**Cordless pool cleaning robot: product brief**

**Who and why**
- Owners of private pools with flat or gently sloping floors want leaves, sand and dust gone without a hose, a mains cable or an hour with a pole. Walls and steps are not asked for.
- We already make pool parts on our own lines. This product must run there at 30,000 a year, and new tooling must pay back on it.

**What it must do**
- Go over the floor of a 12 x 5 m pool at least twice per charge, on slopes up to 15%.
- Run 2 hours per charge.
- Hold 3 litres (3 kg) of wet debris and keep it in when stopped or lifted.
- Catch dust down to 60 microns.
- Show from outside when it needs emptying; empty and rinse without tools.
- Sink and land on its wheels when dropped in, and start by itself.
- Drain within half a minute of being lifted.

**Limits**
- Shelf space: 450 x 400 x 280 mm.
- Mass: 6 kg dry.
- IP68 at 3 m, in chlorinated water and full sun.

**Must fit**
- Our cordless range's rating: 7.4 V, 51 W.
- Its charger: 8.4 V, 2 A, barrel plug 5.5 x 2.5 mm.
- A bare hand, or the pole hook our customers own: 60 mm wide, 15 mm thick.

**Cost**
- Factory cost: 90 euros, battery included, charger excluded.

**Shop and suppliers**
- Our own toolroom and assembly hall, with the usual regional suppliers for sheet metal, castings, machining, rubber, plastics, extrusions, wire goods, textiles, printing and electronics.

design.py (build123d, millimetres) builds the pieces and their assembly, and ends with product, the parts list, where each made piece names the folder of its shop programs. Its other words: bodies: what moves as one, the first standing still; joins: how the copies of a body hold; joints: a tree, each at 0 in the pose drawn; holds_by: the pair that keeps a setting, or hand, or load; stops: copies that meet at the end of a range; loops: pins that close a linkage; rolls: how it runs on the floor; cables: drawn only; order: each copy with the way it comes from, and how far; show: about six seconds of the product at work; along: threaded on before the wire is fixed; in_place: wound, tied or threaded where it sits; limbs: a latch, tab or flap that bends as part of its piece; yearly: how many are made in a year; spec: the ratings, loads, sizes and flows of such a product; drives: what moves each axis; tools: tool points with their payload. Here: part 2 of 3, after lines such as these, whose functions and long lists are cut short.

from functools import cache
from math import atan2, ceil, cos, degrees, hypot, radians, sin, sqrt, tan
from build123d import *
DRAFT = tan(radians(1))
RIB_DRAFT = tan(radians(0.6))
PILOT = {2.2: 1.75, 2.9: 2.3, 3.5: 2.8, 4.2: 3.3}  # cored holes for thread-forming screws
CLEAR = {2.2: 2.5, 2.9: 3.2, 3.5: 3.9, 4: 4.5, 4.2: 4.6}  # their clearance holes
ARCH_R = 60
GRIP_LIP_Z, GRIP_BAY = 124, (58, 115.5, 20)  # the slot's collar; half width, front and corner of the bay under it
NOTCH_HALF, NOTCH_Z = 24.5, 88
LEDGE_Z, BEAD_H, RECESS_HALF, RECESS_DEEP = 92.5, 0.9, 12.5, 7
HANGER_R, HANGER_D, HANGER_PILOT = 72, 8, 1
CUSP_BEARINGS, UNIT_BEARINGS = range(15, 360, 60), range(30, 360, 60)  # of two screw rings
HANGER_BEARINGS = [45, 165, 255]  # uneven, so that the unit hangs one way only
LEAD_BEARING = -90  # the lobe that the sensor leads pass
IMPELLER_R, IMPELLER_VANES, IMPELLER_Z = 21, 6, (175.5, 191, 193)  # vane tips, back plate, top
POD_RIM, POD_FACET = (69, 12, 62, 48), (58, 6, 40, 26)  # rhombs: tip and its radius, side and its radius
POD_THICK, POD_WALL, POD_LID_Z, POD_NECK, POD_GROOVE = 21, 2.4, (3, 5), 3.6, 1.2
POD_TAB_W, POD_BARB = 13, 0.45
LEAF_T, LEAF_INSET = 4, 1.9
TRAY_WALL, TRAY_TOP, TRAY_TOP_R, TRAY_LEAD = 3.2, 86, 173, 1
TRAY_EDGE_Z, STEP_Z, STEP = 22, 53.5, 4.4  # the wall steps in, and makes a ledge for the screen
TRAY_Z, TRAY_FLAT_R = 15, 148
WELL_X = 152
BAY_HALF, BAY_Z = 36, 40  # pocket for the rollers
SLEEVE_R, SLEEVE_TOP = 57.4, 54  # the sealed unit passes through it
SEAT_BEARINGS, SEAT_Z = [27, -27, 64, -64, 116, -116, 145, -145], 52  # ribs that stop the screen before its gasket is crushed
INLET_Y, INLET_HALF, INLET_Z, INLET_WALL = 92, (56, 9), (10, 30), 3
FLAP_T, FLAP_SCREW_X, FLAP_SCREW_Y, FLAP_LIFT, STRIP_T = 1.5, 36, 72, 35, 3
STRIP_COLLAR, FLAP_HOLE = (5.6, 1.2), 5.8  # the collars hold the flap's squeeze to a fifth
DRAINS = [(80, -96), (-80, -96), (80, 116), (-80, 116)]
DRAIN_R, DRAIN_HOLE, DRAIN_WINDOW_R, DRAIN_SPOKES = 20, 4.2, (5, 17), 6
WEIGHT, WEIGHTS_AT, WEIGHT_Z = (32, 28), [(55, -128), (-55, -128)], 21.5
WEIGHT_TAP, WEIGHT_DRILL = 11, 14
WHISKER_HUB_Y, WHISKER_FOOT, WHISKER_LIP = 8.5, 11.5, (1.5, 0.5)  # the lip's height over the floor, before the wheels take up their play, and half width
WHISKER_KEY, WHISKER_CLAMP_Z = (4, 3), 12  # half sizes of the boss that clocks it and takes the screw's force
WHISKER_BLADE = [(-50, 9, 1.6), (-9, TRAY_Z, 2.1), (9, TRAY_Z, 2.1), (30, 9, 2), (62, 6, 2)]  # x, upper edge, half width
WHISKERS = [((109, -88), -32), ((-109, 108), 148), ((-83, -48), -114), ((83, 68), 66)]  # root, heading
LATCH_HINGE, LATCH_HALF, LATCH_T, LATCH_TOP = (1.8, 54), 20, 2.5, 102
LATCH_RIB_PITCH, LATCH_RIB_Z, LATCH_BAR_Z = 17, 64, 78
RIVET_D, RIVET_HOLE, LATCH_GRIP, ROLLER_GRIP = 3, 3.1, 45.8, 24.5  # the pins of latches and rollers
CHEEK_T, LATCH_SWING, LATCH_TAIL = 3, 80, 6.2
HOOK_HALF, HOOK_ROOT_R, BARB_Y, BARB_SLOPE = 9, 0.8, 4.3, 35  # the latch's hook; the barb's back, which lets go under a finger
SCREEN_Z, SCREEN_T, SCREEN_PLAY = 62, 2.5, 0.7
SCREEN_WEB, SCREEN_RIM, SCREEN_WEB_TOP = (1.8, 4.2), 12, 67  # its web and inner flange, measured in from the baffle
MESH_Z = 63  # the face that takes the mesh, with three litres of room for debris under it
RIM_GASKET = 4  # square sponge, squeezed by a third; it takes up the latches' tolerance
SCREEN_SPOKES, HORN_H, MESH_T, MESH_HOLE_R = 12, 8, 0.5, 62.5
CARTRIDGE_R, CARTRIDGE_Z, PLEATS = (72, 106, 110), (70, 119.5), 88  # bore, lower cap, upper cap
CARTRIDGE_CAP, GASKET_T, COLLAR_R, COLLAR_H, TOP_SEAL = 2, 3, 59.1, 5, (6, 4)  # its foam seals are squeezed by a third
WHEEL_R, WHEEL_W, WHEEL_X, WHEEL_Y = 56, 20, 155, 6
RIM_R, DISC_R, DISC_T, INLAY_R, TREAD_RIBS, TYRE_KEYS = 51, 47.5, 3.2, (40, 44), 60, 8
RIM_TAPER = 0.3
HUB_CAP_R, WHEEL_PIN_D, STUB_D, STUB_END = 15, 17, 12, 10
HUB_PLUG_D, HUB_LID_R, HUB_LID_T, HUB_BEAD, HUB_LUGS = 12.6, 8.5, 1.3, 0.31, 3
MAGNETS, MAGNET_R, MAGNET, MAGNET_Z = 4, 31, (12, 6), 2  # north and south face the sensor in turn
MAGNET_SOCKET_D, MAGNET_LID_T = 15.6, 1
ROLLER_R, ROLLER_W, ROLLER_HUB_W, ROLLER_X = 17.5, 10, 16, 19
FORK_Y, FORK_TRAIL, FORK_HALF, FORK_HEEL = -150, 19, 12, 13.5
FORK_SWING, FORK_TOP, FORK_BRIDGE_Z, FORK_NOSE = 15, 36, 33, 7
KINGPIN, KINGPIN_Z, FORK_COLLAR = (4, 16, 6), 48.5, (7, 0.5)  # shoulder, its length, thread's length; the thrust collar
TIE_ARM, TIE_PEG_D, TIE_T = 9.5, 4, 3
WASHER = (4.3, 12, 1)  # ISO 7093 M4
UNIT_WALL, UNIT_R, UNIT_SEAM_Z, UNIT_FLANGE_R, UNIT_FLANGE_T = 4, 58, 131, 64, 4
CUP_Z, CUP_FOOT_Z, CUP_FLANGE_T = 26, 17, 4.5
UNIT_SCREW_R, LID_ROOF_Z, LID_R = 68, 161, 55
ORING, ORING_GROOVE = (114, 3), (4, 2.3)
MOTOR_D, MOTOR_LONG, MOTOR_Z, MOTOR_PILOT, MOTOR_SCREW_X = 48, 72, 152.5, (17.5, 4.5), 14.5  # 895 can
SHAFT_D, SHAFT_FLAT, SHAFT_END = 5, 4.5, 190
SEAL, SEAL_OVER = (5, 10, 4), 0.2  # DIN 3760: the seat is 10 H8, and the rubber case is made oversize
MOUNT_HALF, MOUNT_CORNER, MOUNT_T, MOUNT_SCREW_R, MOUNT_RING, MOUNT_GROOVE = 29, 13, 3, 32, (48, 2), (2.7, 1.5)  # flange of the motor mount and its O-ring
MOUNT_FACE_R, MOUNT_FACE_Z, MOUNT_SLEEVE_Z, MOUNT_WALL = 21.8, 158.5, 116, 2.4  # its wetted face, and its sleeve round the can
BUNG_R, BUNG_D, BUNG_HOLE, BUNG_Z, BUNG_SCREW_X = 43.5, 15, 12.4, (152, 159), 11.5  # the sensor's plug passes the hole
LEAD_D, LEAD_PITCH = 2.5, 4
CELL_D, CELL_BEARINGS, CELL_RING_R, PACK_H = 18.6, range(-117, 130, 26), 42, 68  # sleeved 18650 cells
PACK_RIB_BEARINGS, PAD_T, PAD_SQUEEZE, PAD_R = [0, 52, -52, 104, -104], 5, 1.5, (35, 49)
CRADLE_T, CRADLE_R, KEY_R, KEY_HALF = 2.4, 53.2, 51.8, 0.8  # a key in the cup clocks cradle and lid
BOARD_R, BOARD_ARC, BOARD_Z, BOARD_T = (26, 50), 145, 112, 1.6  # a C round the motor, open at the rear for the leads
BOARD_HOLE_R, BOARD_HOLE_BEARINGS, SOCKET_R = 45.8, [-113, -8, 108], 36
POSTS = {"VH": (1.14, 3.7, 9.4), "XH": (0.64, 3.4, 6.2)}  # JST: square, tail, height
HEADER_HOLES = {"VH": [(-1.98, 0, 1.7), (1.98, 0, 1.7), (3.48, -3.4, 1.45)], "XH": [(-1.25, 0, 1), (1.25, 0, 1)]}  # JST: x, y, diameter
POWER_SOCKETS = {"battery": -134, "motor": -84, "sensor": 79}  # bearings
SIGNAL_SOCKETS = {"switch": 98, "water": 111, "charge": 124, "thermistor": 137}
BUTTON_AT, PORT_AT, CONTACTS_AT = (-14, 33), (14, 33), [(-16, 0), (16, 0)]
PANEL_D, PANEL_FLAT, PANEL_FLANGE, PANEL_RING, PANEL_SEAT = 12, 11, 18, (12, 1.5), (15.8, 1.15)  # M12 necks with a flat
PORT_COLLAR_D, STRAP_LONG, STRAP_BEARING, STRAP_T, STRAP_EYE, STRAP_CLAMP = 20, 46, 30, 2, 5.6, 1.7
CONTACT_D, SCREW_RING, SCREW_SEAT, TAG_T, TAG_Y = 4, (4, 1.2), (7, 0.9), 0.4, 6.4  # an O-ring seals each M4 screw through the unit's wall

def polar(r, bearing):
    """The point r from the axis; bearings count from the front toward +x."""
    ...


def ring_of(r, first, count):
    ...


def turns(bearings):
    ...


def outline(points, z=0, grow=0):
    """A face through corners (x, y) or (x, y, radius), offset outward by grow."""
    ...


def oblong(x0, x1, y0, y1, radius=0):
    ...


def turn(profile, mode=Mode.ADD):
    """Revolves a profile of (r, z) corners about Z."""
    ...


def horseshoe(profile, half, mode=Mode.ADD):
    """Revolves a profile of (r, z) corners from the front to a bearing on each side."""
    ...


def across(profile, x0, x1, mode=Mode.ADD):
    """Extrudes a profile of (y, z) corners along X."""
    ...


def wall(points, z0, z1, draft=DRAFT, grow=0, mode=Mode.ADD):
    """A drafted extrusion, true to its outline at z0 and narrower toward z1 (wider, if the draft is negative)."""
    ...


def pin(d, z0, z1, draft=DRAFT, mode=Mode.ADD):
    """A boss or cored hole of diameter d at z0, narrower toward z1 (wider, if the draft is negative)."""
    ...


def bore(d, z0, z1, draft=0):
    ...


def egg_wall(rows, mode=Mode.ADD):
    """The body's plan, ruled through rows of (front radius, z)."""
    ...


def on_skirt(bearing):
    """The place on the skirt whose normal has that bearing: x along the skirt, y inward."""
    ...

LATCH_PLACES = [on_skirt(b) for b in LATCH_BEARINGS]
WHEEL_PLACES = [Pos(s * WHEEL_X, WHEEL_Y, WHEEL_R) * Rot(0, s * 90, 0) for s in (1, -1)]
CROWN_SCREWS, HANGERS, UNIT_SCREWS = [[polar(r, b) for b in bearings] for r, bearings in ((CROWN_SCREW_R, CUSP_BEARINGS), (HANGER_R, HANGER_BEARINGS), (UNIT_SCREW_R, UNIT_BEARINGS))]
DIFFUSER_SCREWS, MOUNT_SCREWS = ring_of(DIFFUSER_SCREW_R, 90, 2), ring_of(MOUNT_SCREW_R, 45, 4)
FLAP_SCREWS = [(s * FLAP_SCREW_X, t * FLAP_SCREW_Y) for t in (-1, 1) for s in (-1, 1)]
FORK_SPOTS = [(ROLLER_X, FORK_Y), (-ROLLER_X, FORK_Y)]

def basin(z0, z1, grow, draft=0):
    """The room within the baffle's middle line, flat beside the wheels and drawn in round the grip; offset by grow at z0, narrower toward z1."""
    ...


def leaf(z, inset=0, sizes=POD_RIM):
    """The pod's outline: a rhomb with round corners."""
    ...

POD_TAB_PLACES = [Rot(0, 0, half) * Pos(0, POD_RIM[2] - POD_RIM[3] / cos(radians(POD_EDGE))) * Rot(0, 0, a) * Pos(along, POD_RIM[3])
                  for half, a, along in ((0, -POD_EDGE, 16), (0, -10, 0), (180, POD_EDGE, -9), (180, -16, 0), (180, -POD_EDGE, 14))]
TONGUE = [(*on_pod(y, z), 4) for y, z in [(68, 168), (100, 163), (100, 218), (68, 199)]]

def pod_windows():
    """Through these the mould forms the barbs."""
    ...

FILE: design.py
@cache
def make_pod_lid_right():
    """Closes the float. Its rib stands on the leaf, its skirt locates it, and its tabs snap round the leaf's edge."""
    (low, top), catch, half = POD_LID_Z, -LEAF_T - 0.05, POD_TAB_W / 2
    with BuildPart() as tab:
        wall(oblong(-half, half, -2, 1.3), top, low)
        wall(oblong(-half + 0.04, half - 0.04, -0.1, 1.26), low, catch - 1.6, RIB_DRAFT)
        across([(0.4, catch), (-LEAF_INSET - POD_BARB, catch), (-LEAF_INSET - POD_BARB, catch - 0.4), (-0.6, catch - 1.6), (0.4, catch - 1.6)], -3, 3)
    with BuildPart() as skirt:
        loft([leaf(low, 0.04), leaf(-LEAF_T, 0.12)], ruled=True)
        loft([leaf(low, LEAF_INSET - 0.15), leaf(-LEAF_T, LEAF_INSET - 0.25)], ruled=True, mode=Mode.SUBTRACT)
        wall(TONGUE, low, -LEAF_T, -DRAFT, 1.5, Mode.SUBTRACT)
        with Locations(*POD_TAB_PLACES):
            wall(oblong(-half - 1.5, half + 1.5, -4, 2), low, -LEAF_T, -DRAFT, mode=Mode.SUBTRACT)
    with BuildPart() as lid:
        loft([leaf(top), leaf(low, 0.04)], ruled=True)
        add(skirt.part)
        loft([leaf(low, 4.5), leaf(0, 4.6)], ruled=True)
        loft([leaf(low, 6.1), leaf(0, 6)], ruled=True, mode=Mode.SUBTRACT)
        loft([leaf(top, POD_NECK + POD_WALL + 0.2), leaf(top + 1.5, POD_NECK + POD_WALL + 0.7)], ruled=True)  # locates the shell for welding
        loft([leaf(top, 8.2), leaf(top + 1.5, 8.1)], ruled=True, mode=Mode.SUBTRACT)
        for x, y in ((33, 0.8), (0.8, 19)):  # ribs that prop lid and shell apart at 3 m depth
            wall(oblong(-x, x, -y, y), top, POD_THICK - POD_WALL - 0.1, RIB_DRAFT)
        with Locations(*POD_TAB_PLACES):
            add(tab.part)
        add(pod_windows(), mode=Mode.SUBTRACT)
    return lid.part


def make_pod_lid_left():
    with BuildPart() as lid:
        add(make_pod_lid_right())
        mirror(about=Plane.XZ, mode=Mode.REPLACE)
    return lid.part


def pod_room():
    low, inset = POD_LID_Z[1], POD_NECK + POD_WALL
    with BuildPart() as room:
        loft([leaf(low, inset), leaf(low + 3, inset + 0.1), leaf(POD_THICK - POD_WALL, 1.4, POD_FACET)], ruled=True)
    return room.part


def make_pod_shell():
    low, flange = POD_LID_Z[1], POD_LID_Z[1] + POD_GROOVE
    with BuildPart() as shell:
        loft([leaf(low, POD_NECK), leaf(flange, POD_NECK - 0.05)], ruled=True)
        loft([leaf(flange, 1), leaf(flange + 1.6, 1.1)], ruled=True)
        loft([leaf(flange + 1.6, 2.6), leaf(POD_THICK - 0.6, -0.5, POD_FACET), leaf(POD_THICK, 0.6, POD_FACET)], ruled=True)
        add(pod_room(), mode=Mode.SUBTRACT)
    return shell.part


# ---------------------------------------------------------------- tray, latches and filters

TRAY_FLOOR, TRAY_LEDGE, TRAY_RIM = TRAY_Z + TRAY_WALL, STEP_Z + TRAY_WALL, TRAY_TOP - TRAY_LEAD
BAY_REAR = FORK_Y + FORK_HALF * sin(radians(FORK_SWING)) + FORK_HEEL * cos(radians(FORK_SWING)) - DRAFT * (BAY_Z - FORK_BRIDGE_Z)  # the forks' heels stop on it
BAY = oblong(-BAY_HALF, BAY_HALF, -200, BAY_REAR, 3)
WELLS = [oblong(*sorted((s * WELL_X, s * 200)), WHEEL_Y - ARCH_R, WHEEL_Y + ARCH_R, 2) for s in (1, -1)]
INLETS = [oblong(-INLET_HALF[0], INLET_HALF[0], s * INLET_Y - INLET_HALF[1], s * INLET_Y + INLET_HALF[1], 6) for s in (1, -1)]
FLAP_OUTLINE = oblong(-INLET_HALF[0] - 4, INLET_HALF[0] + 4, -6, INLET_Y + INLET_HALF[1] + 3 - FLAP_SCREW_Y, 4)
WHISKER_BOSS = oblong(-WHISKER_KEY[0], WHISKER_KEY[0], -WHISKER_KEY[1], WHISKER_KEY[1], 2)
WHISKER_PLACES = [Pos(*root) * Rot(0, 0, heading) * Pos(0, WHISKER_HUB_Y) for root, heading in WHISKERS]
LATCH_PIN_PLACE = Pos(0, *LATCH_HINGE) * Rot(0, 90, 0)
LATCH_FACE, LATCH_HOOK, LATCH_BARB = -0.2, LEDGE_Z + BEAD_H, LEDGE_Z + 0.15
LATCH_NOSE = (6.7, LATCH_HOOK + 0.3)  # where the hook's lead-in begins


def tray_r(z):
    """Front radius of the tray's upper wall, outside."""
    return TRAY_TOP_R - DRAFT * (TRAY_RIM - z)


def tub(z0, z1, inset):
    """The plan of the tray's upper wall with its wheel wells, set in by inset, between two heights."""
    with BuildPart() as body:
        egg_wall([(tray_r(z) - inset, z) for z in (z0, z1)])
        for well in WELLS:
            wall(well, z0, z1, DRAFT, inset + DRAFT * (WHEEL_R - z0), Mode.SUBTRACT)
    return body.part


def bilge(z0, flat_r, edge_z, z1, inset):
    """The tray under its step: the flat floor, the slope round it and the lower wall."""
    with BuildPart() as body:
        egg_wall([(flat_r, z0), (tray_r(edge_z) - inset, edge_z), (tray_r(z1) - inset, z1)])
        for well in WELLS:
            wall(well, 0, z1, DRAFT, inset + DRAFT * WHEEL_R, Mode.SUBTRACT)
    return body.part


@cache
def tray_openings():
    """The two suction mouths, the sleeve's bore, the drains' windows, and the holes for kingpins and weights."""
    inner, outer = DRAIN_WINDOW_R
    with BuildPart() as windows:
        turn([(inner, TRAY_Z - 1), (outer, TRAY_Z - 1), (outer - 0.1, TRAY_FLOOR + 1), (inner + 0.1, TRAY_FLOOR + 1)])
        with PolarLocations(0, DRAIN_SPOKES):
            wall(oblong(3, DRAIN_R, -1.1, 1.1), TRAY_Z - 1, TRAY_FLOOR + 1, -DRAFT, mode=Mode.SUBTRACT)
        pin(DRAIN_HOLE, TRAY_Z - 1, TRAY_FLOOR + 1)
    with BuildPart() as openings:
        for mouth in INLETS:
            wall(mouth, INLET_Z[0] - 1, INLET_Z[1] + 1)
        pin(2 * SLEEVE_R + 1.4, TRAY_Z - 1, SLEEVE_TOP + 1)
        with Locations(*DRAINS):
            add(windows.part)
        with Locations(*FORK_SPOTS):
            pin(KINGPIN[0] + 0.4, FORK_TOP, KINGPIN_Z, RIB_DRAFT)
        with Locations(*WEIGHTS_AT):
            pin(CLEAR[4] + 0.1, TRAY_Z - 1, WEIGHT_Z + 1, RIB_DRAFT)
    return openings.part


@cache
def tray_outside():
    root = WELL_X - STEP - 1 - WHEEL_X
    with BuildPart() as cheek:  # a latch hinges between two of these
        for z, draft in ((TRAY_EDGE_Z + 2, RIB_DRAFT), (TRAY_TOP - 0.3, 1)):
            wall(oblong(-CHEEK_T / 2, CHEEK_T / 2, -2, 13.5), TRAY_RIM, z, draft)
        across([(-3, 46), (9.5, TRAY_EDGE_Z + 1), (-3, TRAY_EDGE_Z + 1)], -3, 3, Mode.SUBTRACT)
    with BuildPart() as lead_in:  # it guides the cover's skirt, which has 1.3 of play
        egg_wall([(TRAY_TOP_R, TRAY_RIM), (TRAY_TOP_R - TRAY_LEAD, TRAY_TOP)])
        for well in WELLS:
            wall(well, TRAY_RIM, TRAY_TOP, -1, DRAFT * (WHEEL_R - TRAY_RIM), Mode.SUBTRACT)
    with BuildPart() as stub:  # stub axle with its thrust collar
        pin(WHEEL_PIN_D + 6.2, -0.4, root, -DRAFT)
        bore(WHEEL_PIN_D + 2.8, -0.4, root, DRAFT)
        pin(STUB_D, 0, root, -RIB_DRAFT)
        pin(STUB_D, 0, STUB_END, RIB_DRAFT)
    with BuildPart() as outside:
        add(bilge(TRAY_Z, TRAY_FLAT_R, TRAY_EDGE_Z, STEP_Z, STEP))
        add(tub(STEP_Z, TRAY_RIM, 0))
        add(lead_in.part)
        wall(BAY, BAY_Z, 0, -DRAFT, mode=Mode.SUBTRACT)
        with Locations(*FORK_SPOTS):  # thrust faces for the forks
            pin(FORK_COLLAR[0] + 2, FORK_TOP + FORK_COLLAR[1], BAY_Z, -DRAFT)
        with Locations(*WHEEL_PLACES):
            add(stub.part)
            bore(PILOT[4.2], STUB_END, -2.5, RIB_DRAFT)
        with Locations(*LATCH_PLACES):
            with GridLocations(2 * LATCH_HALF + CHEEK_T + 0.4, 0, 2, 1):
                add(cheek.part)
        for mouth in INLETS:  # lips that bring the suction down to the floor
            wall(mouth, TRAY_Z, INLET_Z[0], DRAFT, INLET_WALL - 0.4)
        with Locations(*WHISKER_PLACES):
            wall(WHISKER_BOSS, TRAY_Z, WHISKER_CLAMP_Z)
            bore(PILOT[3.5], WHISKER_CLAMP_Z, TRAY_Z + 11, RIB_DRAFT)
        add(tray_openings(), mode=Mode.SUBTRACT)
    return outside.part


@cache
def tray_room():
    with BuildPart() as seat:
        wall(oblong(-0.8, 0.8, 11, 23), SEAT_Z, TRAY_Z, -RIB_DRAFT)
    with BuildPart() as room:
        add(bilge(TRAY_FLOOR, TRAY_FLAT_R - 0.6, TRAY_EDGE_Z + 2.3, TRAY_LEDGE, STEP + TRAY_WALL))
        add(tub(TRAY_LEDGE, TRAY_TOP, TRAY_WALL))
        wall(BAY, BAY_Z + TRAY_WALL, 0, -DRAFT, TRAY_WALL - 0.1, Mode.SUBTRACT)
        pin(2 * (SLEEVE_R + TRAY_WALL), SLEEVE_TOP, TRAY_Z, -DRAFT, Mode.SUBTRACT)
        wall(oblong(-1, 1, -SLEEVE_R - 4.5, SLEEVE_R + 4.5), SLEEVE_TOP - 0.5, SLEEVE_TOP + 1, -DRAFT)  # notches that let the air out from under the unit
        for mouth in INLETS:
            wall(mouth, INLET_Z[1], TRAY_Z, -DRAFT, INLET_WALL - 0.4, Mode.SUBTRACT)
        for s in (1, -1):  # ledges that the flaps are clamped on
            wall(oblong(-INLET_HALF[0], INLET_HALF[0], s * FLAP_SCREW_Y - 1, s * FLAP_SCREW_Y + 1), INLET_Z[1], TRAY_Z, -DRAFT, mode=Mode.SUBTRACT)
        with Locations(*FLAP_SCREWS):
            pin(7, INLET_Z[1], TRAY_Z, -DRAFT, Mode.SUBTRACT)
            pin(PILOT[2.9], INLET_Z[1], TRAY_FLOOR + 1.5, RIB_DRAFT)
        with Locations(*FORK_SPOTS):
            pin(FORK_COLLAR[0] + 2, KINGPIN_Z - 0.3, BAY_Z, -DRAFT, Mode.SUBTRACT)
        with Locations(*WEIGHTS_AT):  # seats for the weights
            turn([(10, WEIGHT_Z), (12, WEIGHT_Z), (12.1, TRAY_Z), (9.9, TRAY_Z)], Mode.SUBTRACT)
            pin(9, WEIGHT_Z, TRAY_Z, -DRAFT, Mode.SUBTRACT)
        with Locations(*WHISKER_PLACES):
            pin(7.6, TRAY_Z + 13.5, TRAY_Z, -DRAFT, Mode.SUBTRACT)
        with Locations(*[on_skirt(b) for b in SEAT_BEARINGS]):
            add(seat.part, mode=Mode.SUBTRACT)
    return room.part


def make_tray():
    with BuildPart() as tray:
        add(tray_outside())
        add(tray_room(), mode=Mode.SUBTRACT)
        with Locations(*[place * LATCH_PIN_PLACE for place in LATCH_PLACES]):
            bore(RIVET_HOLE, -LATCH_HALF - 5, LATCH_HALF + 5)
    return tray.part


def make_latch():
    """In the skirt's own place (y inward). Its barb rides 0.75 up the bead in the cover's recess against the gaskets, which then draw the hook tight."""
    (y, z), face, hook, bar = LATCH_HINGE, LATCH_FACE, LATCH_HOOK, LATCH_BAR_Z
    heel, toe = (Vector(y, z) + Vector(along, STEP_Z - z).rotate(Axis.Z, -LATCH_SWING) for along in (0, LATCH_TAIL))
    tip = BARB_Y + (hook - LATCH_BARB) / tan(radians(BARB_SLOPE))
    with BuildPart() as tail:  # it stops under the tray's step when the latch is open
        across([(heel.X, heel.Y), (toe.X, toe.Y), (y, toe.Y - 0.4), (y - 1.3, toe.Y), (y - 2.7, z - 0.5)], -5.5, 5.5)
    with BuildPart() as rib:
        across([(y - 2.6, z + 3.5), (y, z + 3.3), (face, bar), (face - 3, bar)], -0.8, 0.8)
    with BuildPart() as latch:
        across([(y - 1.2, z), (y + 1.3, z), (face, NOTCH_Z - 2), (face, LATCH_TOP), (face - LATCH_T, LATCH_TOP), (face - LATCH_T, NOTCH_Z - 2)], -LATCH_HALF, LATCH_HALF)
        side = [(LATCH_HALF, z - 1), (LATCH_HALF, NOTCH_Z - 1, 2), (11, NOTCH_Z - 1, 1.5), (11, LATCH_TOP, 5)]
        extrude(Plane.XZ * outline(side + [(-p[0], *p[1:]) for p in side[::-1]], -10), 20, dir=(0, -1, 0), mode=Mode.INTERSECT)
        with GridLocations(23, 0, 2, 1):
            add(tail.part)
        with GridLocations(LATCH_RIB_PITCH, 0, 3, 1):
            add(rib.part)
        across([(y - 1, LATCH_RIB_Z - 0.9), (y - 3.2, LATCH_RIB_Z - 0.8), (y - 3.2, LATCH_RIB_Z + 0.8), (y - 1, LATCH_RIB_Z + 0.9)], -LATCH_RIB_PITCH, LATCH_RIB_PITCH)
        with Locations(LATCH_PIN_PLACE):  # knuckles
            for end in (LATCH_HALF, -LATCH_HALF):
                pin(5.8, end, end * 0.15, 0)
            bore(RIVET_D + 0.25, -LATCH_HALF, LATCH_HALF)
        across([(face - 1, hook - 1.5), (face, hook - 1.5), (face, hook, HOOK_ROOT_R), (BARB_Y, hook), (tip, LATCH_BARB), (tip + 0.2, LATCH_BARB),
                LATCH_NOSE, (LATCH_NOSE[0], hook + 1.8), (face - 1, hook + 2.4)], -HOOK_HALF, HOOK_HALF)  # hook and barb
        across([(face - 1, bar - 1.4), (face - 3.2, bar - 0.9), (face - 3.2, bar + 0.9), (face - 1, bar + 1.4)], -12, 12)  # finger bar
    return latch.part


def make_rim_gasket():
    """Sponge tape, stuck all round on the tray's ledge."""
    with BuildPart() as gasket:
        add(tub(TRAY_LEDGE, TRAY_LEDGE + RIM_GASKET, TRAY_WALL + 0.2))
        add(tub(TRAY_LEDGE, TRAY_LEDGE + RIM_GASKET, TRAY_WALL + 0.2 + RIM_GASKET), mode=Mode.SUBTRACT)
    return gasket.part


def make_screen_frame():
    """The baffle presses its outer flange onto the rim gasket. The mesh is welded under it, so that the suction presses it onto the spokes;
    their ribs bear on the cartridge, and their horns keep it out if it is upside down."""
    low, floor, flange, seat = SLEEVE_TOP, MESH_Z + SCREEN_T, SCREEN_Z - SCREEN_T, CARTRIDGE_Z[0]
    (outer, inner), (half, front, _), horn, r = SCREEN_WEB, GRIP_BAY, CARTRIDGE_R[1] + 0.8, SLEEVE_R + 0.2
    with BuildPart() as spoke:
        wall(oblong(-1.3, 1.3, -190, -r - 1), floor, seat + HORN_H, RIB_DRAFT)
        across([(-r, floor), (-r, seat), (-horn, seat), (-horn - 0.8, seat + HORN_H), (-horn - 4, seat + HORN_H), (-190, SCREEN_WEB_TOP), (-190, floor)], -2, 2, Mode.INTERSECT)
        wall(oblong(-4.5, 4.5, -190, -r - 1), MESH_Z, floor)
    with BuildPart() as frame:
        add(tub(flange, SCREEN_Z, TRAY_WALL + SCREEN_PLAY))
        add(basin(flange, low, -outer, DRAFT))
        add(basin(SCREEN_Z, SCREEN_WEB_TOP, -outer, 8 * DRAFT))  # it leads the baffle in and props it against the suction
        add(basin(floor, SCREEN_WEB_TOP, -inner, -DRAFT), mode=Mode.SUBTRACT)
        add(basin(MESH_Z, floor, -SCREEN_RIM, -DRAFT), mode=Mode.SUBTRACT)
        add(basin(MESH_Z, low, -inner, -DRAFT), mode=Mode.SUBTRACT)
        wall(oblong(-half - 8, half + 8, front - 8, 250), flange, low, -DRAFT, mode=Mode.SUBTRACT)  # the web is open round the grip's bay, so that no air stays under the flange
        with BuildPart():
            with Locations(*turns(360 * (k + 0.5) / SCREEN_SPOKES for k in range(SCREEN_SPOKES))):
                add(spoke.part)
            add(basin(MESH_Z, seat + HORN_H, -outer - 0.8, 8 * DRAFT), mode=Mode.INTERSECT)
        turn([(r, low), (r + 2.8, low), (r + 3, MESH_Z), (r + 12, MESH_Z), (r + 11.95, floor), (r + 3, floor), (r + 2.7, seat), (r + 0.3, seat)])  # hub, on the tray's sleeve
    return frame.part


def make_screen_mesh():
    """Woven PP of 150 microns, drawn as a sheet."""
    with BuildPart() as mesh:
        add(basin(0, MESH_T, -SCREEN_WEB[1] - 0.6))
        bore(2 * MESH_HOLE_R, 0, MESH_T)
    return mesh.part


def make_cartridge():
    """A quarter of a square metre of pleated polyester between two end caps."""
    (inner, outer, brim), (low, top), cap = CARTRIDGE_R, CARTRIDGE_Z, CARTRIDGE_CAP
    pleats = lambda less: [polar((outer - 1 if k % 2 else inner + 6) - less, 180 * k / PLEATS) for k in range(2 * PLEATS)]
    with BuildPart() as cartridge:
        with BuildSketch(Plane.XY.offset(low + cap)):
            Polygon(*pleats(0), align=None)
            Polygon(*pleats(5), align=None, mode=Mode.SUBTRACT)
        extrude(amount=top - low - 2 * cap)
        turn(oblong(SLEEVE_R + 0.3, outer, low, low + cap))
        turn(oblong(COLLAR_R, COLLAR_R + cap, low + cap, low + cap + COLLAR_H))
        turn(oblong(inner, brim, top - cap, top))
    return cartridge.part


def make_inlet_flap():
    """Lies on a suction mouth and keeps the debris in; its screws lie on the x axis."""
    with BuildPart() as flap:
        extrude(outline(FLAP_OUTLINE), FLAP_T, dir=(0, 0, 1))
        with GridLocations(2 * FLAP_SCREW_X, 0, 2, 1):
            bore(FLAP_HOLE, 0, FLAP_T)
    return flap.part


def make_flap_strip():
    with BuildPart() as strip:
        wall(oblong(-INLET_HALF[0], INLET_HALF[0], -4, 4, 3), 0, STRIP_T)
        with GridLocations(2 * FLAP_SCREW_X, 0, 2, 1):
            pin(STRIP_COLLAR[0], 0, -STRIP_COLLAR[1])
            bore(CLEAR[2.9], -STRIP_COLLAR[1], STRIP_T, -RIB_DRAFT)
    return strip.part


def make_drain_mesh():
    """Woven PET over a drain's windows, drawn as a sheet."""
    with BuildPart() as mesh:
        pin(2 * DRAIN_R, 0, MESH_T, 0)
        bore(DRAIN_HOLE, 0, MESH_T)
    return mesh.part


def make_drain_valve():
    """Umbrella valve: suction holds it shut; four of them empty the lifted robot in a quarter of a minute."""
    neck = TRAY_WALL + MESH_T
    with BuildPart() as valve:
        turn([(0, -2.2), (4, -2.2), (DRAIN_R - 1, -0.9), (DRAIN_R - 1, 0), (2, 0), (2, neck), (2.7, neck), (2.7, neck + 0.6), (1.2, neck + 3), (0, neck + 3)])
    return valve.part


def make_trim_weight():
    """Two of these keep the nose on its rollers against the weight of the fins."""
    with BuildPart() as weight:
        pin(WEIGHT[0], 0, WEIGHT[1], 0)
        bore(4, 0, WEIGHT_TAP)  # M4
        bore(3.3, 0, WEIGHT_DRILL)
        bore(3.3, WEIGHT_DRILL, WEIGHT_DRILL + 0.98, tan(radians(59)))
    return weight.part


def make_whisker():
    """A soft blade, about its hub. Its thin lip skims the floor, and leads the debris in to the end of a mouth."""
    (low, lip), y = WHISKER_LIP, -WHISKER_HUB_Y
    section = lambda x, top, half: Plane.YZ * outline([(y - lip, low), (y + lip, low), (y + half, top), (y - half, top)], x)
    with BuildPart() as whisker:
        loft([section(*row) for row in WHISKER_BLADE], ruled=True)
        wall([(-8, y), (8, y), (7, 6.5, 5), (-7, 6.5, 5)], TRAY_Z, WHISKER_FOOT)
        wall(WHISKER_BOSS, TRAY_Z, WHISKER_FOOT, -DRAFT, mode=Mode.SUBTRACT)
    return whisker.part


# ---------------------------------------------------------------- wheels and rollers (their axles along z, outward)

WHEEL_BACK = WHEEL_W - DISC_T
MAGNET_SPOTS = ring_of(MAGNET_R, 180 / TYRE_KEYS, MAGNETS)
TYRE_KEY_TURNS = turns(360 * (k + 0.5) / TYRE_KEYS for k in range(TYRE_KEYS))


@cache
def make_wheel():
    hub, cap = WHEEL_PIN_D / 2 + 0.15, WHEEL_BACK - 0.3
    with BuildPart() as spoke:
        wall(oblong(-1, 1, -DISC_R - 0.5, -hub - 2), cap - 1, 4, RIB_DRAFT)
        wall(oblong(-1.05, 1.05, -DISC_R - 0.5, -HUB_CAP_R - 2), WHEEL_BACK, cap - 1.5, RIB_DRAFT)
    with BuildPart() as slot:  # the tyre keys through the rim and out to its inlay
        wall(oblong(-1.8, 1.8, -RIM_R - 2, -DISC_R + 0.9), 0, WHEEL_BACK)
        with Locations((0, -sum(INLAY_R) / 2)):
            pin(3, WHEEL_BACK, WHEEL_W, 0)
    with BuildPart() as wheel:
        turn([(hub + 0.5, 0), (hub + 3, 0), (hub + 3.2, cap - 3), (HUB_CAP_R + 2.5, cap - 3), (HUB_CAP_R + 3.2, WHEEL_BACK), (DISC_R - 0.2, WHEEL_BACK), (DISC_R + 0.1, 0), (RIM_R, 0), (RIM_R - RIM_TAPER, WHEEL_W - 2),
              (DISC_R + 0.05, WHEEL_W - 2), (DISC_R, WHEEL_W), (INLAY_R[1], WHEEL_W), (INLAY_R[1] - 0.05, WHEEL_W - 1.4), (INLAY_R[0] + 0.05, WHEEL_W - 1.4), (INLAY_R[0], WHEEL_W),
              (HUB_CAP_R + 0.1, WHEEL_W), (HUB_CAP_R, cap), (hub + 0.4, cap), (hub, cap - 0.4), (hub + 0.2, 0.4)])
        with PolarLocations(0, TYRE_KEYS):
            add(spoke.part)
        with Locations(*MAGNET_SPOTS):  # sockets for the magnets
            pin(MAGNET_SOCKET_D, MAGNET_LID_T, WHEEL_BACK, -DRAFT)
            bore(MAGNET[0] + 0.45, MAGNET_LID_T, MAGNET_Z + MAGNET[1], DRAFT)
            bore(MAGNET[0] + 0.9, MAGNET_LID_T, MAGNET_LID_T + 0.35, 1)
            bore(MAGNET[0] - 1.6, MAGNET_Z + MAGNET[1], WHEEL_BACK, DRAFT)
        with Locations(*TYRE_KEY_TURNS):
            add(slot.part, mode=Mode.SUBTRACT)
    return wheel.part


def make_tyre():
    """Moulded over the wheel: ribbed tread, round shoulder, and the ring inlaid in the disc."""
    root, pitch = WHEEL_R - 1.5, 360 / TREAD_RIBS
    tread = lambda z, less: outline([polar(r - less, pitch * (k + f + way * less / 4)) for k in range(TREAD_RIBS) for r, f, way in ((root, -0.38, 1), (WHEEL_R, -0.28, 1), (WHEEL_R, 0.28, -1), (root, 0.38, -1))], z)
    with BuildPart() as key:
        wall([(-2.3, -RIM_R - 1), (2.3, -RIM_R - 1), (2.3, -INLAY_R[0]), (-2.3, -INLAY_R[0])], WHEEL_BACK + 0.5, 0)
        across([(-INLAY_R[0] - 0.3, WHEEL_BACK - 2), (-DISC_R + 1.8, WHEEL_BACK - 5), (-DISC_R + 1.5, -1), (-30, -1), (-30, WHEEL_BACK - 2)], -4, 4, Mode.SUBTRACT)
        with Locations((0, -sum(INLAY_R) / 2)):
            pin(3.4, WHEEL_BACK, WHEEL_W - 0.5, 0)
    with BuildPart() as tyre:
        loft([tread(0, 0), tread(WHEEL_W - 4, 0.28)], ruled=True)
        turn([(0, WHEEL_W - 4), (root - 0.35, WHEEL_W - 4), (root - 0.45, WHEEL_W, 2.5), (0, WHEEL_W)])
        turn([(0, -1), (RIM_R - 1.5, -1), (RIM_R - 1.5, WHEEL_W - 2.5), (INLAY_R[1] + 1, WHEEL_W - 2.5), (INLAY_R[1] + 1, WHEEL_W + 1), (0, WHEEL_W + 1)], Mode.SUBTRACT)
        turn(oblong(INLAY_R[0] - 1, INLAY_R[1] + 0.5, WHEEL_W - 2, WHEEL_W))
        with Locations(*TYRE_KEY_TURNS):
            add(key.part)
        add(make_wheel(), mode=Mode.SUBTRACT)
    return tyre.part


def make_magnet_lid():
    """Welded on a socket, it shuts the magnet in and keeps the pool's water off it."""
    r, plug = MAGNET_SOCKET_D / 2, MAGNET[0] / 2 + 0.05
    with BuildPart() as lid:
        turn([(0, 0), (r - 0.05, 0), (r, MAGNET_LID_T), (plug, MAGNET_LID_T), (plug - 0.3, MAGNET_Z), (plug - 1.2, MAGNET_Z), (plug - 1.3, MAGNET_LID_T), (0, MAGNET_LID_T)])
    return lid.part


@cache
def hub_windows():
    """Through these the mould forms the lugs that hold the hub cap."""
    mouth, under = HUB_PLUG_D / 2, WHEEL_W - 0.2 - HUB_LID_T - 0.9
    with BuildPart() as windows:
        with PolarLocations(0, HUB_LUGS):
            wall(oblong(mouth - 1.1, mouth + HUB_BEAD + 0.2, -1.8, 1.8), under, -0.2, -RIB_DRAFT)
    return windows.part


def make_wheel_pin():
    """The sleeve that the wheel turns on, with the head that keeps it."""
    r, inner, head, top = WHEEL_PIN_D / 2, STUB_D / 2 + 0.05, WHEEL_BACK, WHEEL_W - 0.2
    mouth, seat, bay = HUB_PLUG_D / 2, top - HUB_LID_T, HUB_PLUG_D / 2 + HUB_BEAD + 0.1
    with BuildPart() as lug:
        turn([(bay + 0.5, seat), (mouth + 0.3, seat), (mouth, seat - 0.3), (mouth, seat - 0.9), (bay + 0.5, seat - 0.9)])
        wall(oblong(0, r, -1.7, 1.7), seat - 1, seat, 0, mode=Mode.INTERSECT)
    with BuildPart() as sleeve:
        turn([(inner + 0.3, -0.2), (r - 0.55, -0.2), (r - 0.15, 0.3), (r, head), (HUB_CAP_R - 0.5, head), (HUB_CAP_R - 0.55, top, 0.8), (HUB_LID_R + 0.7, top), (HUB_LID_R + 0.5, seat),
              (bay + 0.05, seat), (bay - 0.05, STUB_END + 2.5), (CLEAR[4.2] / 2, STUB_END + 2.5), (CLEAR[4.2] / 2, STUB_END), (inner - 0.1, STUB_END), (inner, 0.2)])
        with PolarLocations(0, HUB_LUGS):
            add(lug.part)
        add(hub_windows(), mode=Mode.SUBTRACT)
    return sleeve.part


def make_hub_cap():
    """Its bead snaps behind the wheel pin's three lugs, over the screw."""
    r = HUB_PLUG_D / 2
    with BuildPart() as cap:
        turn([(0, 0), (r - 1.1, 0), (r - 1, -2.4), (r - 0.2, -2.4), (r + HUB_BEAD, -1.6), (r + HUB_BEAD, -1), (r, -1), (r, 0), (HUB_LID_R, 0), (HUB_LID_R - 0.05, HUB_LID_T + 0.2, 0.6), (0, HUB_LID_T + 0.2)])
    return cap.part

def make_roller():
    half, hub = ROLLER_W / 2, ROLLER_HUB_W / 2
    side = [(RIVET_D / 2 + 0.13, hub), (3.7, hub), (3.85, 1.2), (ROLLER_R - 3.6, 1.2), (ROLLER_R - 3.5, half), (ROLLER_R - 0.3, half, 2)]
    with BuildPart() as spoke:
        for way in (1, -1):
            wall(oblong(-0.8, 0.8, -ROLLER_R + 2, -3), 0, way * (half - 0.8))
    with BuildPart() as roller:
        turn([*side, (ROLLER_R, 0), *[(p[0], -p[1], *p[2:]) for p in side[::-1]]])
        with Locations(*turns([45, 135, 225, 315])):
            add(spoke.part)
    return roller.part


FORK_SIDE = [(-FORK_TRAIL - 5.4, ROLLER_R - 5, 4.9), (-FORK_TRAIL + 3, ROLLER_R - 5, 4), (FORK_HEEL - 4, FORK_BRIDGE_Z), (FORK_HEEL, FORK_BRIDGE_Z), (FORK_HEEL - 0.05, FORK_TOP), (-FORK_TRAIL + 1, FORK_TOP, 3), (-FORK_TRAIL - 4.6, ROLLER_R + 3, 12)]
FORK_GAP = oblong(-ROLLER_HUB_W / 2 - 0.3, ROLLER_HUB_W / 2 + 0.3, -30, 30)
FORK_SLOT = oblong(-ROLLER_HUB_W / 2 - 0.1, ROLLER_HUB_W / 2 + 0.1, -30, -FORK_NOSE)  # the roller rises through it


def make_fork():
    """About its kingpin. Trailing, it runs straight; leading, it falls to a stop and bends the robot's path.
    Pin and collar rub on an arm of 10, and the floor turns it on one of 19."""
    collar, seat = FORK_TOP + FORK_COLLAR[1], KINGPIN_Z - KINGPIN[1]
    with BuildPart() as fork:
        across(FORK_SIDE, -FORK_HALF - 1, FORK_HALF + 1)
        wall(oblong(-FORK_HALF, FORK_HALF, -30, 30), 10, FORK_TOP, RIB_DRAFT, RIB_DRAFT * (FORK_BRIDGE_Z - 10), Mode.INTERSECT)
        wall(FORK_GAP, 10, FORK_BRIDGE_Z, RIB_DRAFT, 0.1, Mode.SUBTRACT)
        wall(FORK_SLOT, FORK_BRIDGE_Z, FORK_TOP, 0, mode=Mode.SUBTRACT)
        pin(FORK_COLLAR[0], FORK_TOP, collar, 0)
        pin(8.6, FORK_BRIDGE_Z, seat - KINGPIN[2], 0.2)
        bore(KINGPIN[0], collar, seat)
        bore(PILOT[2.9], seat, seat - KINGPIN[2])
        with Locations((0, TIE_ARM)):  # peg for the tie bar
            pin(TIE_PEG_D, FORK_TOP, BAY_Z - 0.9, 0)
            pin(TIE_PEG_D, BAY_Z - 0.9, BAY_Z - 0.4, 0.8)
        with Locations(Pos(0, -FORK_TRAIL, ROLLER_R) * Rot(0, 90, 0)):
            bore(RIVET_HOLE, -FORK_HALF - 1, FORK_HALF + 1)
    return fork.part


def make_tie_bar():
    """Makes both forks fall to the same side; the bay's roof keeps it on their pegs."""
    with BuildPart() as bar:
        wall(oblong(-ROLLER_X - 4, ROLLER_X + 4, -3.8, 3.8, 3.5), 0, TIE_T)
        with GridLocations(2 * ROLLER_X, 0, 2, 1):
            bore(TIE_PEG_D + 0.3, 0, TIE_T)
    return bar.part


# ---------------------------------------------------------------- sealed unit

CUP_FLOOR = CUP_Z + UNIT_WALL
LID_CEILING, LID_SPIGOT_Z = LID_ROOF_Z - UNIT_WALL, UNIT_SEAM_Z - 3.5
CRADLE_Z = CUP_FLOOR + PACK_H + PAD_T - PAD_SQUEEZE
ORING_R = (ORING[0] + ORING[1]) / 2
BUNG_PLACE = Rot(0, 0, LEAD_BEARING) * Pos(0, -BUNG_R)
BUNG_SCREW_PLACES = [BUNG_PLACE * Pos(s * BUNG_SCREW_X, 0) for s in (1, -1)]
SEAL_TOP = LID_ROOF_Z + 2 * SEAL[2]
MOTOR_SCREWS = [(s * MOTOR_SCREW_X, 0) for s in (1, -1)]
SLEEVE_BORE = [(MOTOR_D / 2 + 0.15, MOTOR_Z), (MOTOR_D / 2 + 0.15 + 1.6 * DRAFT * (MOTOR_Z - MOUNT_SLEEVE_Z), MOUNT_SLEEVE_Z)]
BOARD_HOLES = [polar(BOARD_HOLE_R, b) for b in BOARD_HOLE_BEARINGS]
SOCKETS = {**POWER_SOCKETS, **SIGNAL_SOCKETS}
SOCKET_SPOTS = {name: Pos(*polar(SOCKET_R, b)) * Rot(0, 0, b - 90) for name, b in SOCKETS.items()}  # x points outward
PLUG_PLACE = Pos(*PORT_AT, CUP_FOOT_Z) * Rot(0, 0, STRAP_BEARING)
ANCHOR_AT = tuple(a + b for a, b in zip(PORT_AT, polar(STRAP_LONG, STRAP_BEARING)))


def ear(r, half, z0, z1):
    """A screw lug that grows out of the unit's flange, toward the front."""
    with BuildPart() as lug:
        wall([(-half - 1.5, -UNIT_FLANGE_R + 2), (-half, -r - half, half - 2.3), (half, -r - half, half - 2.3), (half + 1.5, -UNIT_FLANGE_R + 2)], z0, z1)
    return lug.part


def panel_neck(z0, z1, grow=0, draft=0):
    """The neck of the switch or the socket, with the flat that keeps it from turning."""
    with BuildPart() as neck:
        pin(PANEL_D + 2 * grow, z0, z1, draft)
        wall(oblong(-PANEL_D, PANEL_FLAT - PANEL_D / 2, -PANEL_D, PANEL_D), z0, z1, draft, grow, Mode.INTERSECT)
    return neck.part


def make_housing_lid():
    """The motor mount is screwed under its roof, and shows to the water through it."""
    top, ceiling, spigot = UNIT_SEAM_Z + UNIT_FLANGE_T, LID_CEILING, LID_SPIGOT_Z
    inner, ring_r, (wide, deep) = LID_R - UNIT_WALL, sum(MOUNT_RING) / 2, MOUNT_GROOVE
    closing_ear, hanging_ear = ear(UNIT_SCREW_R, 5.5, UNIT_SEAM_Z, top), ear(HANGER_R, 5.7, UNIT_SEAM_Z, top)
    with BuildPart() as lid:
        turn([(MOUNT_FACE_R + 0.5, ceiling), (ring_r - wide / 2 - 0.03, ceiling), (ring_r - wide / 2, ceiling + deep), (ring_r + wide / 2, ceiling + deep), (ring_r + wide / 2 + 0.03, ceiling),
              (36, ceiling), (inner - 0.3, 144.5), (inner, spigot), (UNIT_R - UNIT_WALL - 0.8, spigot), (UNIT_R - UNIT_WALL - 0.25, spigot + 0.8), (UNIT_R - UNIT_WALL - 0.2, UNIT_SEAM_Z),
              (UNIT_FLANGE_R, UNIT_SEAM_Z), (UNIT_FLANGE_R - 0.1, top), (LID_R - 0.5, top), (LID_R - 0.8, 146.3, 4), (37, LID_ROOF_Z, 4),
              (MOUNT_FACE_R + 1.5, LID_ROOF_Z), (MOUNT_FACE_R + 0.15, MOUNT_FACE_Z + 1), (MOUNT_FACE_R + 0.2, ceiling + 0.3)])
        wall(oblong(-KEY_HALF - 0.3, KEY_HALF + 0.3, -UNIT_R, -inner + 1), UNIT_SEAM_Z, spigot, -5 * DRAFT, mode=Mode.SUBTRACT)  # notch for the cup's key
        with Locations(*turns(UNIT_BEARINGS)):
            add(closing_ear)
        with Locations(*turns(HANGER_BEARINGS)):
            add(hanging_ear)
        with Locations(*UNIT_SCREWS):  # domed bosses, seen through the crown
            pin(9, top, top + 10)
            pin(9 - 20 * DRAFT, top + 10, top + 12.5, 0.8)
            bore(PILOT[3.5], UNIT_SEAM_Z, top + 9.5, RIB_DRAFT)
        with Locations(*HANGERS):  # the crown's bosses sit in these and centre the impeller
            bore(CLEAR[3.5], UNIT_SEAM_Z, top + 1, -DRAFT)
            bore(HANGER_D + 0.25, top - HANGER_PILOT, top, -0.3)
        with Locations(*MOUNT_SCREWS):  # blind bosses for the motor mount
            pin(6.8, LID_ROOF_Z, LID_ROOF_Z + 6)
            bore(PILOT[2.9], ceiling, ceiling + 7.5, RIB_DRAFT)
        with Locations(*BUNG_SCREW_PLACES):  # two washers keep the bung in
            pin(7.6, BUNG_Z[1], BUNG_Z[0] - 2.5, -DRAFT)
            pin(7.6 + 19 * DRAFT, BUNG_Z[0] - 2.5, BUNG_Z[0] - 4.5, 0.5)
            bore(PILOT[3.5], BUNG_Z[1], BUNG_Z[1] - 9.3, RIB_DRAFT)
        with Locations(BUNG_PLACE):  # socket for the bung
            pin(BUNG_D + 4.6, BUNG_Z[1], BUNG_Z[0] - 5, -DRAFT)
            pin(BUNG_D + 4.6 + 24 * DRAFT, BUNG_Z[0] - 5, BUNG_Z[0] - 5.5)
            bore(BUNG_D, BUNG_Z[0], LID_ROOF_Z + 1, -DRAFT)
            bore(BUNG_HOLE, BUNG_Z[0], BUNG_Z[0] - 8, -DRAFT)
    return lid.part


def make_housing_cup():
    under, foot_r, inner = UNIT_SEAM_Z - CUP_FLANGE_T, UNIT_R - 1.8, UNIT_R - UNIT_WALL
    (wide, deep), closing_ear = ORING_GROOVE, ear(UNIT_SCREW_R, 5.5, UNIT_SEAM_Z, under)
    with BuildPart() as rib:  # stands between two cells
        wall(oblong(-1.2, 1.2, -inner - 0.5, -CELL_RING_R - 4.6), CUP_FLOOR + 20, CUP_FLOOR - 1, -RIB_DRAFT)
    with BuildPart() as cup:
        turn([(0, CUP_Z), (foot_r - 2.8, CUP_Z), (foot_r - 2.6, CUP_FOOT_Z), (foot_r - 0.15, CUP_FOOT_Z), (UNIT_R, under - 3.5), (UNIT_FLANGE_R - 1.5, under), (UNIT_FLANGE_R - 0.1, under), (UNIT_FLANGE_R, UNIT_SEAM_Z),
              (ORING_R + wide / 2 + 0.05, UNIT_SEAM_Z), (ORING_R + wide / 2, UNIT_SEAM_Z - deep), (ORING_R - wide / 2, UNIT_SEAM_Z - deep), (ORING_R - wide / 2 - 0.05, UNIT_SEAM_Z),
              (inner + 0.5, UNIT_SEAM_Z), (inner, UNIT_SEAM_Z - 0.5), (foot_r - UNIT_WALL, CUP_FLOOR, 1), (0, CUP_FLOOR)])
        with Locations(*turns(UNIT_BEARINGS)):
            add(closing_ear)
        with Locations(*UNIT_SCREWS):
            bore(CLEAR[3.5], UNIT_SEAM_Z, under, -DRAFT)
        with Locations(*turns(PACK_RIB_BEARINGS)):
            add(rib.part)
        wall(oblong(-KEY_HALF, KEY_HALF, -inner - 0.5, -KEY_R), UNIT_SEAM_Z - 0.6, CUP_FLOOR - 1, -RIB_DRAFT)
        with Locations(*turns([45, 135, -135, -45])):  # gaps in the foot, so that no air stays on the water contacts
            wall(oblong(-5, 5, -UNIT_R, -UNIT_R + 7), CUP_Z, CUP_FOOT_Z - 1, -DRAFT, mode=Mode.SUBTRACT)
        with Locations(PORT_AT):  # collar for the port plug
            pin(PORT_COLLAR_D + 5, CUP_Z, CUP_FOOT_Z)
            bore(PORT_COLLAR_D, CUP_Z, CUP_FOOT_Z, -DRAFT)
        with Locations(ANCHOR_AT):  # boss for its strap
            pin(8.6, CUP_Z, CUP_FOOT_Z)
            pin(STRAP_EYE, CUP_FOOT_Z, CUP_FOOT_Z - STRAP_CLAMP)
            bore(PILOT[2.9], CUP_FOOT_Z - STRAP_CLAMP, CUP_Z - 1, RIB_DRAFT)
        with Locations(BUTTON_AT, PORT_AT):  # each flange is drawn hard onto the floor, over its O-ring
            add(panel_neck(CUP_FLOOR, CUP_Z, 0.1, -RIB_DRAFT), mode=Mode.SUBTRACT)
            bore(PANEL_SEAT[0], CUP_Z, CUP_Z + PANEL_SEAT[1])
        with Locations(*CONTACTS_AT):  # water contacts
            bore(CONTACT_D + 0.2, CUP_Z, CUP_FLOOR)
            bore(SCREW_SEAT[0], CUP_Z, CUP_Z + SCREW_SEAT[1])
    return cup.part


def make_motor_mount():
    """Holds the motor and the shaft seals in line, and leads the motor's 13 W to the water at the pump's eye, at about 0.6 K/W."""
    flange, tower, seat, pilot = LID_CEILING - MOUNT_T, SEAL[1] / 2 + 3, SEAL[1] / 2, MOTOR_PILOT[0] / 2 + 0.07
    sleeve, boss = SLEEVE_BORE[1][0] + MOUNT_WALL, MOTOR_Z + MOTOR_PILOT[1] + 0.4
    root = sleeve + DRAFT * (flange - MOUNT_SLEEVE_Z)
    with BuildPart() as mount:
        wall(oblong(-MOUNT_HALF, MOUNT_HALF, -MOUNT_HALF, MOUNT_HALF, MOUNT_CORNER), flange, LID_CEILING, 3 * DRAFT)
        turn([(0, MOUNT_SLEEVE_Z), (sleeve, MOUNT_SLEEVE_Z), (root, flange, 0.55), (root + 0.6, flange), (root, flange + 1), (0, flange + 1)])
        turn([(0, flange + 2), (MOUNT_FACE_R + 1, flange + 2), (MOUNT_FACE_R + 1, LID_CEILING), (MOUNT_FACE_R, LID_CEILING, 0.5), (MOUNT_FACE_R, MOUNT_FACE_Z - 0.4), (MOUNT_FACE_R - 0.4, MOUNT_FACE_Z), (tower + 2.3, MOUNT_FACE_Z), (tower + 0.3, LID_ROOF_Z, 2),
              (tower, SEAL_TOP + 0.8), (0, SEAL_TOP + 0.8)])
        turn([(0, MOUNT_SLEEVE_Z), SLEEVE_BORE[1], (*SLEEVE_BORE[0], 0.8), (pilot + 0.75, MOTOR_Z), (pilot + 0.25, MOTOR_Z + 0.5), (pilot, boss, 0.6), (SHAFT_D / 2 + 1.3, boss),
              (SHAFT_D / 2 + 1, LID_ROOF_Z), (seat, LID_ROOF_Z, 0.3), (seat, SEAL_TOP), (seat + 0.4, SEAL_TOP + 0.8), (0, SEAL_TOP + 0.8)], Mode.SUBTRACT)
        with Locations(*MOTOR_SCREWS):
            bore(CLEAR[4], MOUNT_FACE_Z, MOTOR_Z, -3 * DRAFT)
            bore(SCREW_SEAT[0], MOUNT_FACE_Z - SCREW_SEAT[1], MOUNT_FACE_Z, -3 * DRAFT)
        with Locations(*MOUNT_SCREWS):
            bore(CLEAR[2.9], flange, LID_CEILING, -3 * DRAFT)
    return mount.part


def make_cradle():
    """Carries the board at the cup's mouth; the lid presses it onto the pad and the pack."""
    floor, inner = CRADLE_Z + CRADLE_T, BOARD_R[0] + 0.5
    with BuildPart() as cradle:
        horseshoe([(inner, CRADLE_Z), (CRADLE_R, CRADLE_Z), (CRADLE_R - 0.3, LID_SPIGOT_Z), (CRADLE_R - 2.1, LID_SPIGOT_Z), (CRADLE_R - CRADLE_T, floor),
                   (inner + 2.1, floor), (inner + 1.95, BOARD_Z), (inner + 0.15, BOARD_Z)], BOARD_ARC + 1)
        wall([polar(r, 180 + s * (179 - BOARD_ARC)) for r, s in ((15, 1), (80, 1), (80, -1), (15, -1))], CRADLE_Z, LID_SPIGOT_Z, -DRAFT, mode=Mode.SUBTRACT)
        wall(oblong(-KEY_HALF - 0.6, KEY_HALF + 0.6, -UNIT_R, -BOARD_R[1]), CRADLE_Z, LID_SPIGOT_Z, -DRAFT, mode=Mode.SUBTRACT)
        with Locations(*BOARD_HOLES):
            pin(6.4, BOARD_Z, floor, -DRAFT)
            bore(PILOT[2.9], BOARD_Z, floor - 0.6, RIB_DRAFT)
    return cradle.part


def make_pack_pad():
    with BuildPart() as pad:
        horseshoe(oblong(*PAD_R, 0, PAD_T), CELL_BEARINGS[-1] + 8)
    return pad.part


def make_board():
    with BuildPart() as board:
        horseshoe(oblong(*BOARD_R, 0, BOARD_T), BOARD_ARC)
        with Locations(*BOARD_HOLES):
            bore(CLEAR[2.9], 0, BOARD_T)
        for sockets, series in ((POWER_SOCKETS, "VH"), (SIGNAL_SOCKETS, "XH")):
            for x, y, d in HEADER_HOLES[series]:
                with Locations(*[SOCKET_SPOTS[name] * Pos(x, y) for name in sockets]):
                    bore(d, 0, BOARD_T)
    return board.part


def make_lead_bung():
    """Squeezed into the lid's socket, it seals round the two sensor leads; it is threaded on before their plug is crimped."""
    high = BUNG_Z[1] - BUNG_Z[0]
    with BuildPart() as bung:
        turn([(0, 0), (BUNG_D / 2 - 0.3, 0), (BUNG_D / 2 + 0.8, 1.4), (BUNG_D / 2 + 0.9, high), (0, high)])
        with GridLocations(LEAD_PITCH, 0, 2, 1):
            bore(LEAD_D, 0, high)
    return bung.part


def make_port_plug():
    """Keeps the charging socket dry. It is pulled out by its tab, and then hangs on its strap."""
    r = PORT_COLLAR_D / 2
    with BuildPart() as plug:
        turn([(0, -STRAP_T), (r + 3, -STRAP_T), (r + 3, 0), (r + 0.65, 0), (r + 0.5, 5), (r - 0.4, 6), (r - 2.5, 6), (r - 2.7, 0.5), (0, 0.5)])
        wall(oblong(-3.5, 3.5, -STRAP_LONG, r + 9, 3), 0, -STRAP_T)
        with Locations((0, -STRAP_LONG)):
            pin(WASHER[1], 0, -STRAP_T)
            bore(STRAP_EYE, 0, -STRAP_T)
    return plug.part


# ---------------------------------------------------------------- bought parts

PAN_HEADS = {2.2: (4.2, 1.8), 2.5: (5, 2.1), 2.9: (5.5, 2.4), 3.5: (6.6, 2.9), 4: (8, 3.1), 4.2: (8, 3.5)}


@cache
def make_screw(d, long):
    """Pan head with cross recess: ISO 7045, or thread-forming where d has a pilot hole."""
    head, high = PAN_HEADS[d]
    point = (0.1 * d, 0.8 * d) if d in PILOT else (0.39 * d, 0.12 * d)
    with BuildPart() as screw:
        turn([(0, -long), (point[0], -long), (d / 2, point[1] - long), (d / 2, 0), (head / 2, 0), (head / 2, high, 0.45 * high), (0, high)])
        for arms in ((0.26, 0.06), (0.06, 0.26)):
            wall(oblong(-arms[0] * head, arms[0] * head, -arms[1] * head, arms[1] * head), high, 0.4 * high, 0, mode=Mode.SUBTRACT)
    return screw.part


def make_rivet(grip):
    """Semi-tubular, with a flat head, as set: its tail is rolled over."""
    r, end = RIVET_D / 2, grip / 2
    with BuildPart() as rivet:
        turn([(0, 3 - end), (r - 0.45, 3 - end), (r - 0.45, -end - 0.6, 0.25), (r + 0.8, -end - 0.6, 0.25), (r + 0.8, -end), (r, -end), (r, end), (r + 1.1, end), (r + 1.1, end + 0.6, 0.3), (0, end + 0.6)])
    return rivet.part


def make_washer(inner, outer, thick):
    with BuildPart() as washer:
        turn(oblong(inner / 2, outer / 2, 0, thick))
    return washer.part


def make_nut(d, flats, high):
    with BuildPart() as nut:
        with BuildSketch():
            RegularPolygon(flats / 2, 6, major_radius=False)
            Circle(d / 2, mode=Mode.SUBTRACT)
        extrude(amount=high)
    return nut.part


def make_lock_nut():
    """ISO 10511 M4."""
    with BuildPart() as nut:
        add(make_nut(4, 7, 3.2))
        turn([(2, 3.2), (3.3, 3.2), (3.3, 4.5), (2.8, 5), (2, 5)])
    return nut.part


def make_o_ring(inner, cord):
    with BuildPart() as ring:
        Torus((inner + cord) / 2, cord / 2)
    return ring.part


def make_magnet():
    with BuildPart() as magnet:
        pin(MAGNET[0], 0, MAGNET[1], 0)
        chamfer(magnet.edges().filter_by(GeomType.CIRCLE), 0.15)
    return magnet.part


def make_shaft_seal():
    r, outer, wide = SEAL[0] / 2, (SEAL[1] + SEAL_OVER) / 2, SEAL[2]
    with BuildPart() as seal:
        turn([(outer - 0.4, 0), (outer, 0.5), (outer, wide), (outer - 1.1, wide), (outer - 1.1, 1.3), (r + 1, 1.3), (r + 1.1, wide - 0.4), (r + 0.6, wide - 0.4), (r, wide - 1.3), (r + 0.5, 1.3), (r + 0.5, 0)])
    return seal.part


def make_kingpin():
    """Shoulder screw, under its head; its thread cuts its way into the fork."""
    d, shoulder, long = KINGPIN
    with BuildPart() as screw:
        add(make_screw(3.5, 5))
        pin(d, 0, -shoulder, 0)
        turn([(0, -shoulder - long), (0.8, -shoulder - long), (1.45, 1 - shoulder - long), (1.45, -shoulder), (0, -shoulder)])
    return screw.part


def make_heat_paste():
    """As it cures between the can and the mount's sleeve."""
    (near, _), (far, low) = SLEEVE_BORE
    with BuildPart() as paste:
        turn([(MOTOR_D / 2, low), (far, low), (near, MOTOR_Z), (MOTOR_D / 2, MOTOR_Z)])
        pin(2 * far, MOTOR_Z - 3, MOTOR_Z, 0, Mode.SUBTRACT)
    return paste.part


def make_motor():
    """Its face lies on z = 0 and its can below."""
    with BuildPart() as motor:
        turn([(0, -MOTOR_LONG - 4), (8, -MOTOR_LONG - 4), (8, -MOTOR_LONG), (MOTOR_D / 2, -MOTOR_LONG), (MOTOR_D / 2, 0, 1.2), (MOTOR_PILOT[0] / 2, 0), (MOTOR_PILOT[0] / 2, MOTOR_PILOT[1]), (0, MOTOR_PILOT[1])])
        bore(SHAFT_D + 0.06, MOTOR_PILOT[1], -12)
        with GridLocations(2 * MOTOR_SCREW_X, 0, 2, 1):
            bore(4, 0, -7)
            wall(oblong(-0.25, 0.25, -2.4, 2.4), -MOTOR_LONG, -MOTOR_LONG - 8, 0)  # terminals
    return motor.part


def make_motor_shaft():
    end = SHAFT_END - MOTOR_Z
    with BuildPart() as shaft:
        turn([(0, -11.9), (SHAFT_D / 2, -11.9), (SHAFT_D / 2, end - 0.4), (SHAFT_D / 2 - 0.4, end), (0, end)])
        wall(oblong(SHAFT_FLAT - SHAFT_D / 2, 4, -3, 3), end, IMPELLER_Z[0] - MOTOR_Z - 1, 0, mode=Mode.SUBTRACT)
        bore(2.5, end, end - 8)  # M2.5
    return shaft.part


def make_pack():
    """Ten sleeved cells in a horseshoe, with their protection board inside it."""
    with BuildPart() as pack:
        with Locations(*[polar(CELL_RING_R, b) for b in CELL_BEARINGS]):
            pin(CELL_D, 0, PACK_H, 0)
        horseshoe(oblong(CELL_RING_R - 4, CELL_RING_R + 4, 0, PACK_H), CELL_BEARINGS[-1])
        wall(oblong(-19, 19, 8 - CELL_RING_R, 14 - CELL_RING_R), 4, 44, 0)
    return pack.part


def make_button_body():
    with BuildPart() as body:
        turn([(4.6, 0), (4.6, 1.5), (PANEL_FLANGE / 2 - 0.8, 1.5), (PANEL_FLANGE / 2, 0.7), (PANEL_FLANGE / 2, 0)])
        add(panel_neck(0, -12))
        pin(9.6, -12, -18, 0)
        bore(9.2, 0, -2.6)
        with GridLocations(0, 5, 1, 2):
            wall(oblong(-1.1, 1.1, -0.25, 0.25), -18, -23, 0)
    return body.part


def make_button():
    with BuildPart() as button:
        turn([(0, -1), (4.5, -1), (4.5, 1.8, 0.25), (0, 1.8)])
    return button.part


def make_socket():
    """For a barrel plug of 5.5 x 2.5."""
    with BuildPart() as socket:
        turn([(0, 0), (PANEL_FLANGE / 2, 0), (PANEL_FLANGE / 2, 1.5), (PANEL_FLANGE / 2 - 0.5, 2), (0, 2)])
        add(panel_neck(0, -14))
        turn([(0, 1), (1.22, 1), (1.22, -8), (3.15, -8), (3.15, 2), (0, 2)], Mode.SUBTRACT)
        with GridLocations(0, 6, 1, 2):
            wall(oblong(-1.1, 1.1, -0.2, 0.2), -14, -18.5, 0)
    return socket.part


def make_post(series):
    """One pole of a header; its tail is soldered in the board."""
    side, tail, high = POSTS[series]
    with BuildPart() as post:
        with Locations((0, 0, -tail)):
            Box(side, side, tail + high, align=(Align.CENTER, Align.CENTER, Align.MIN))
    return post.part
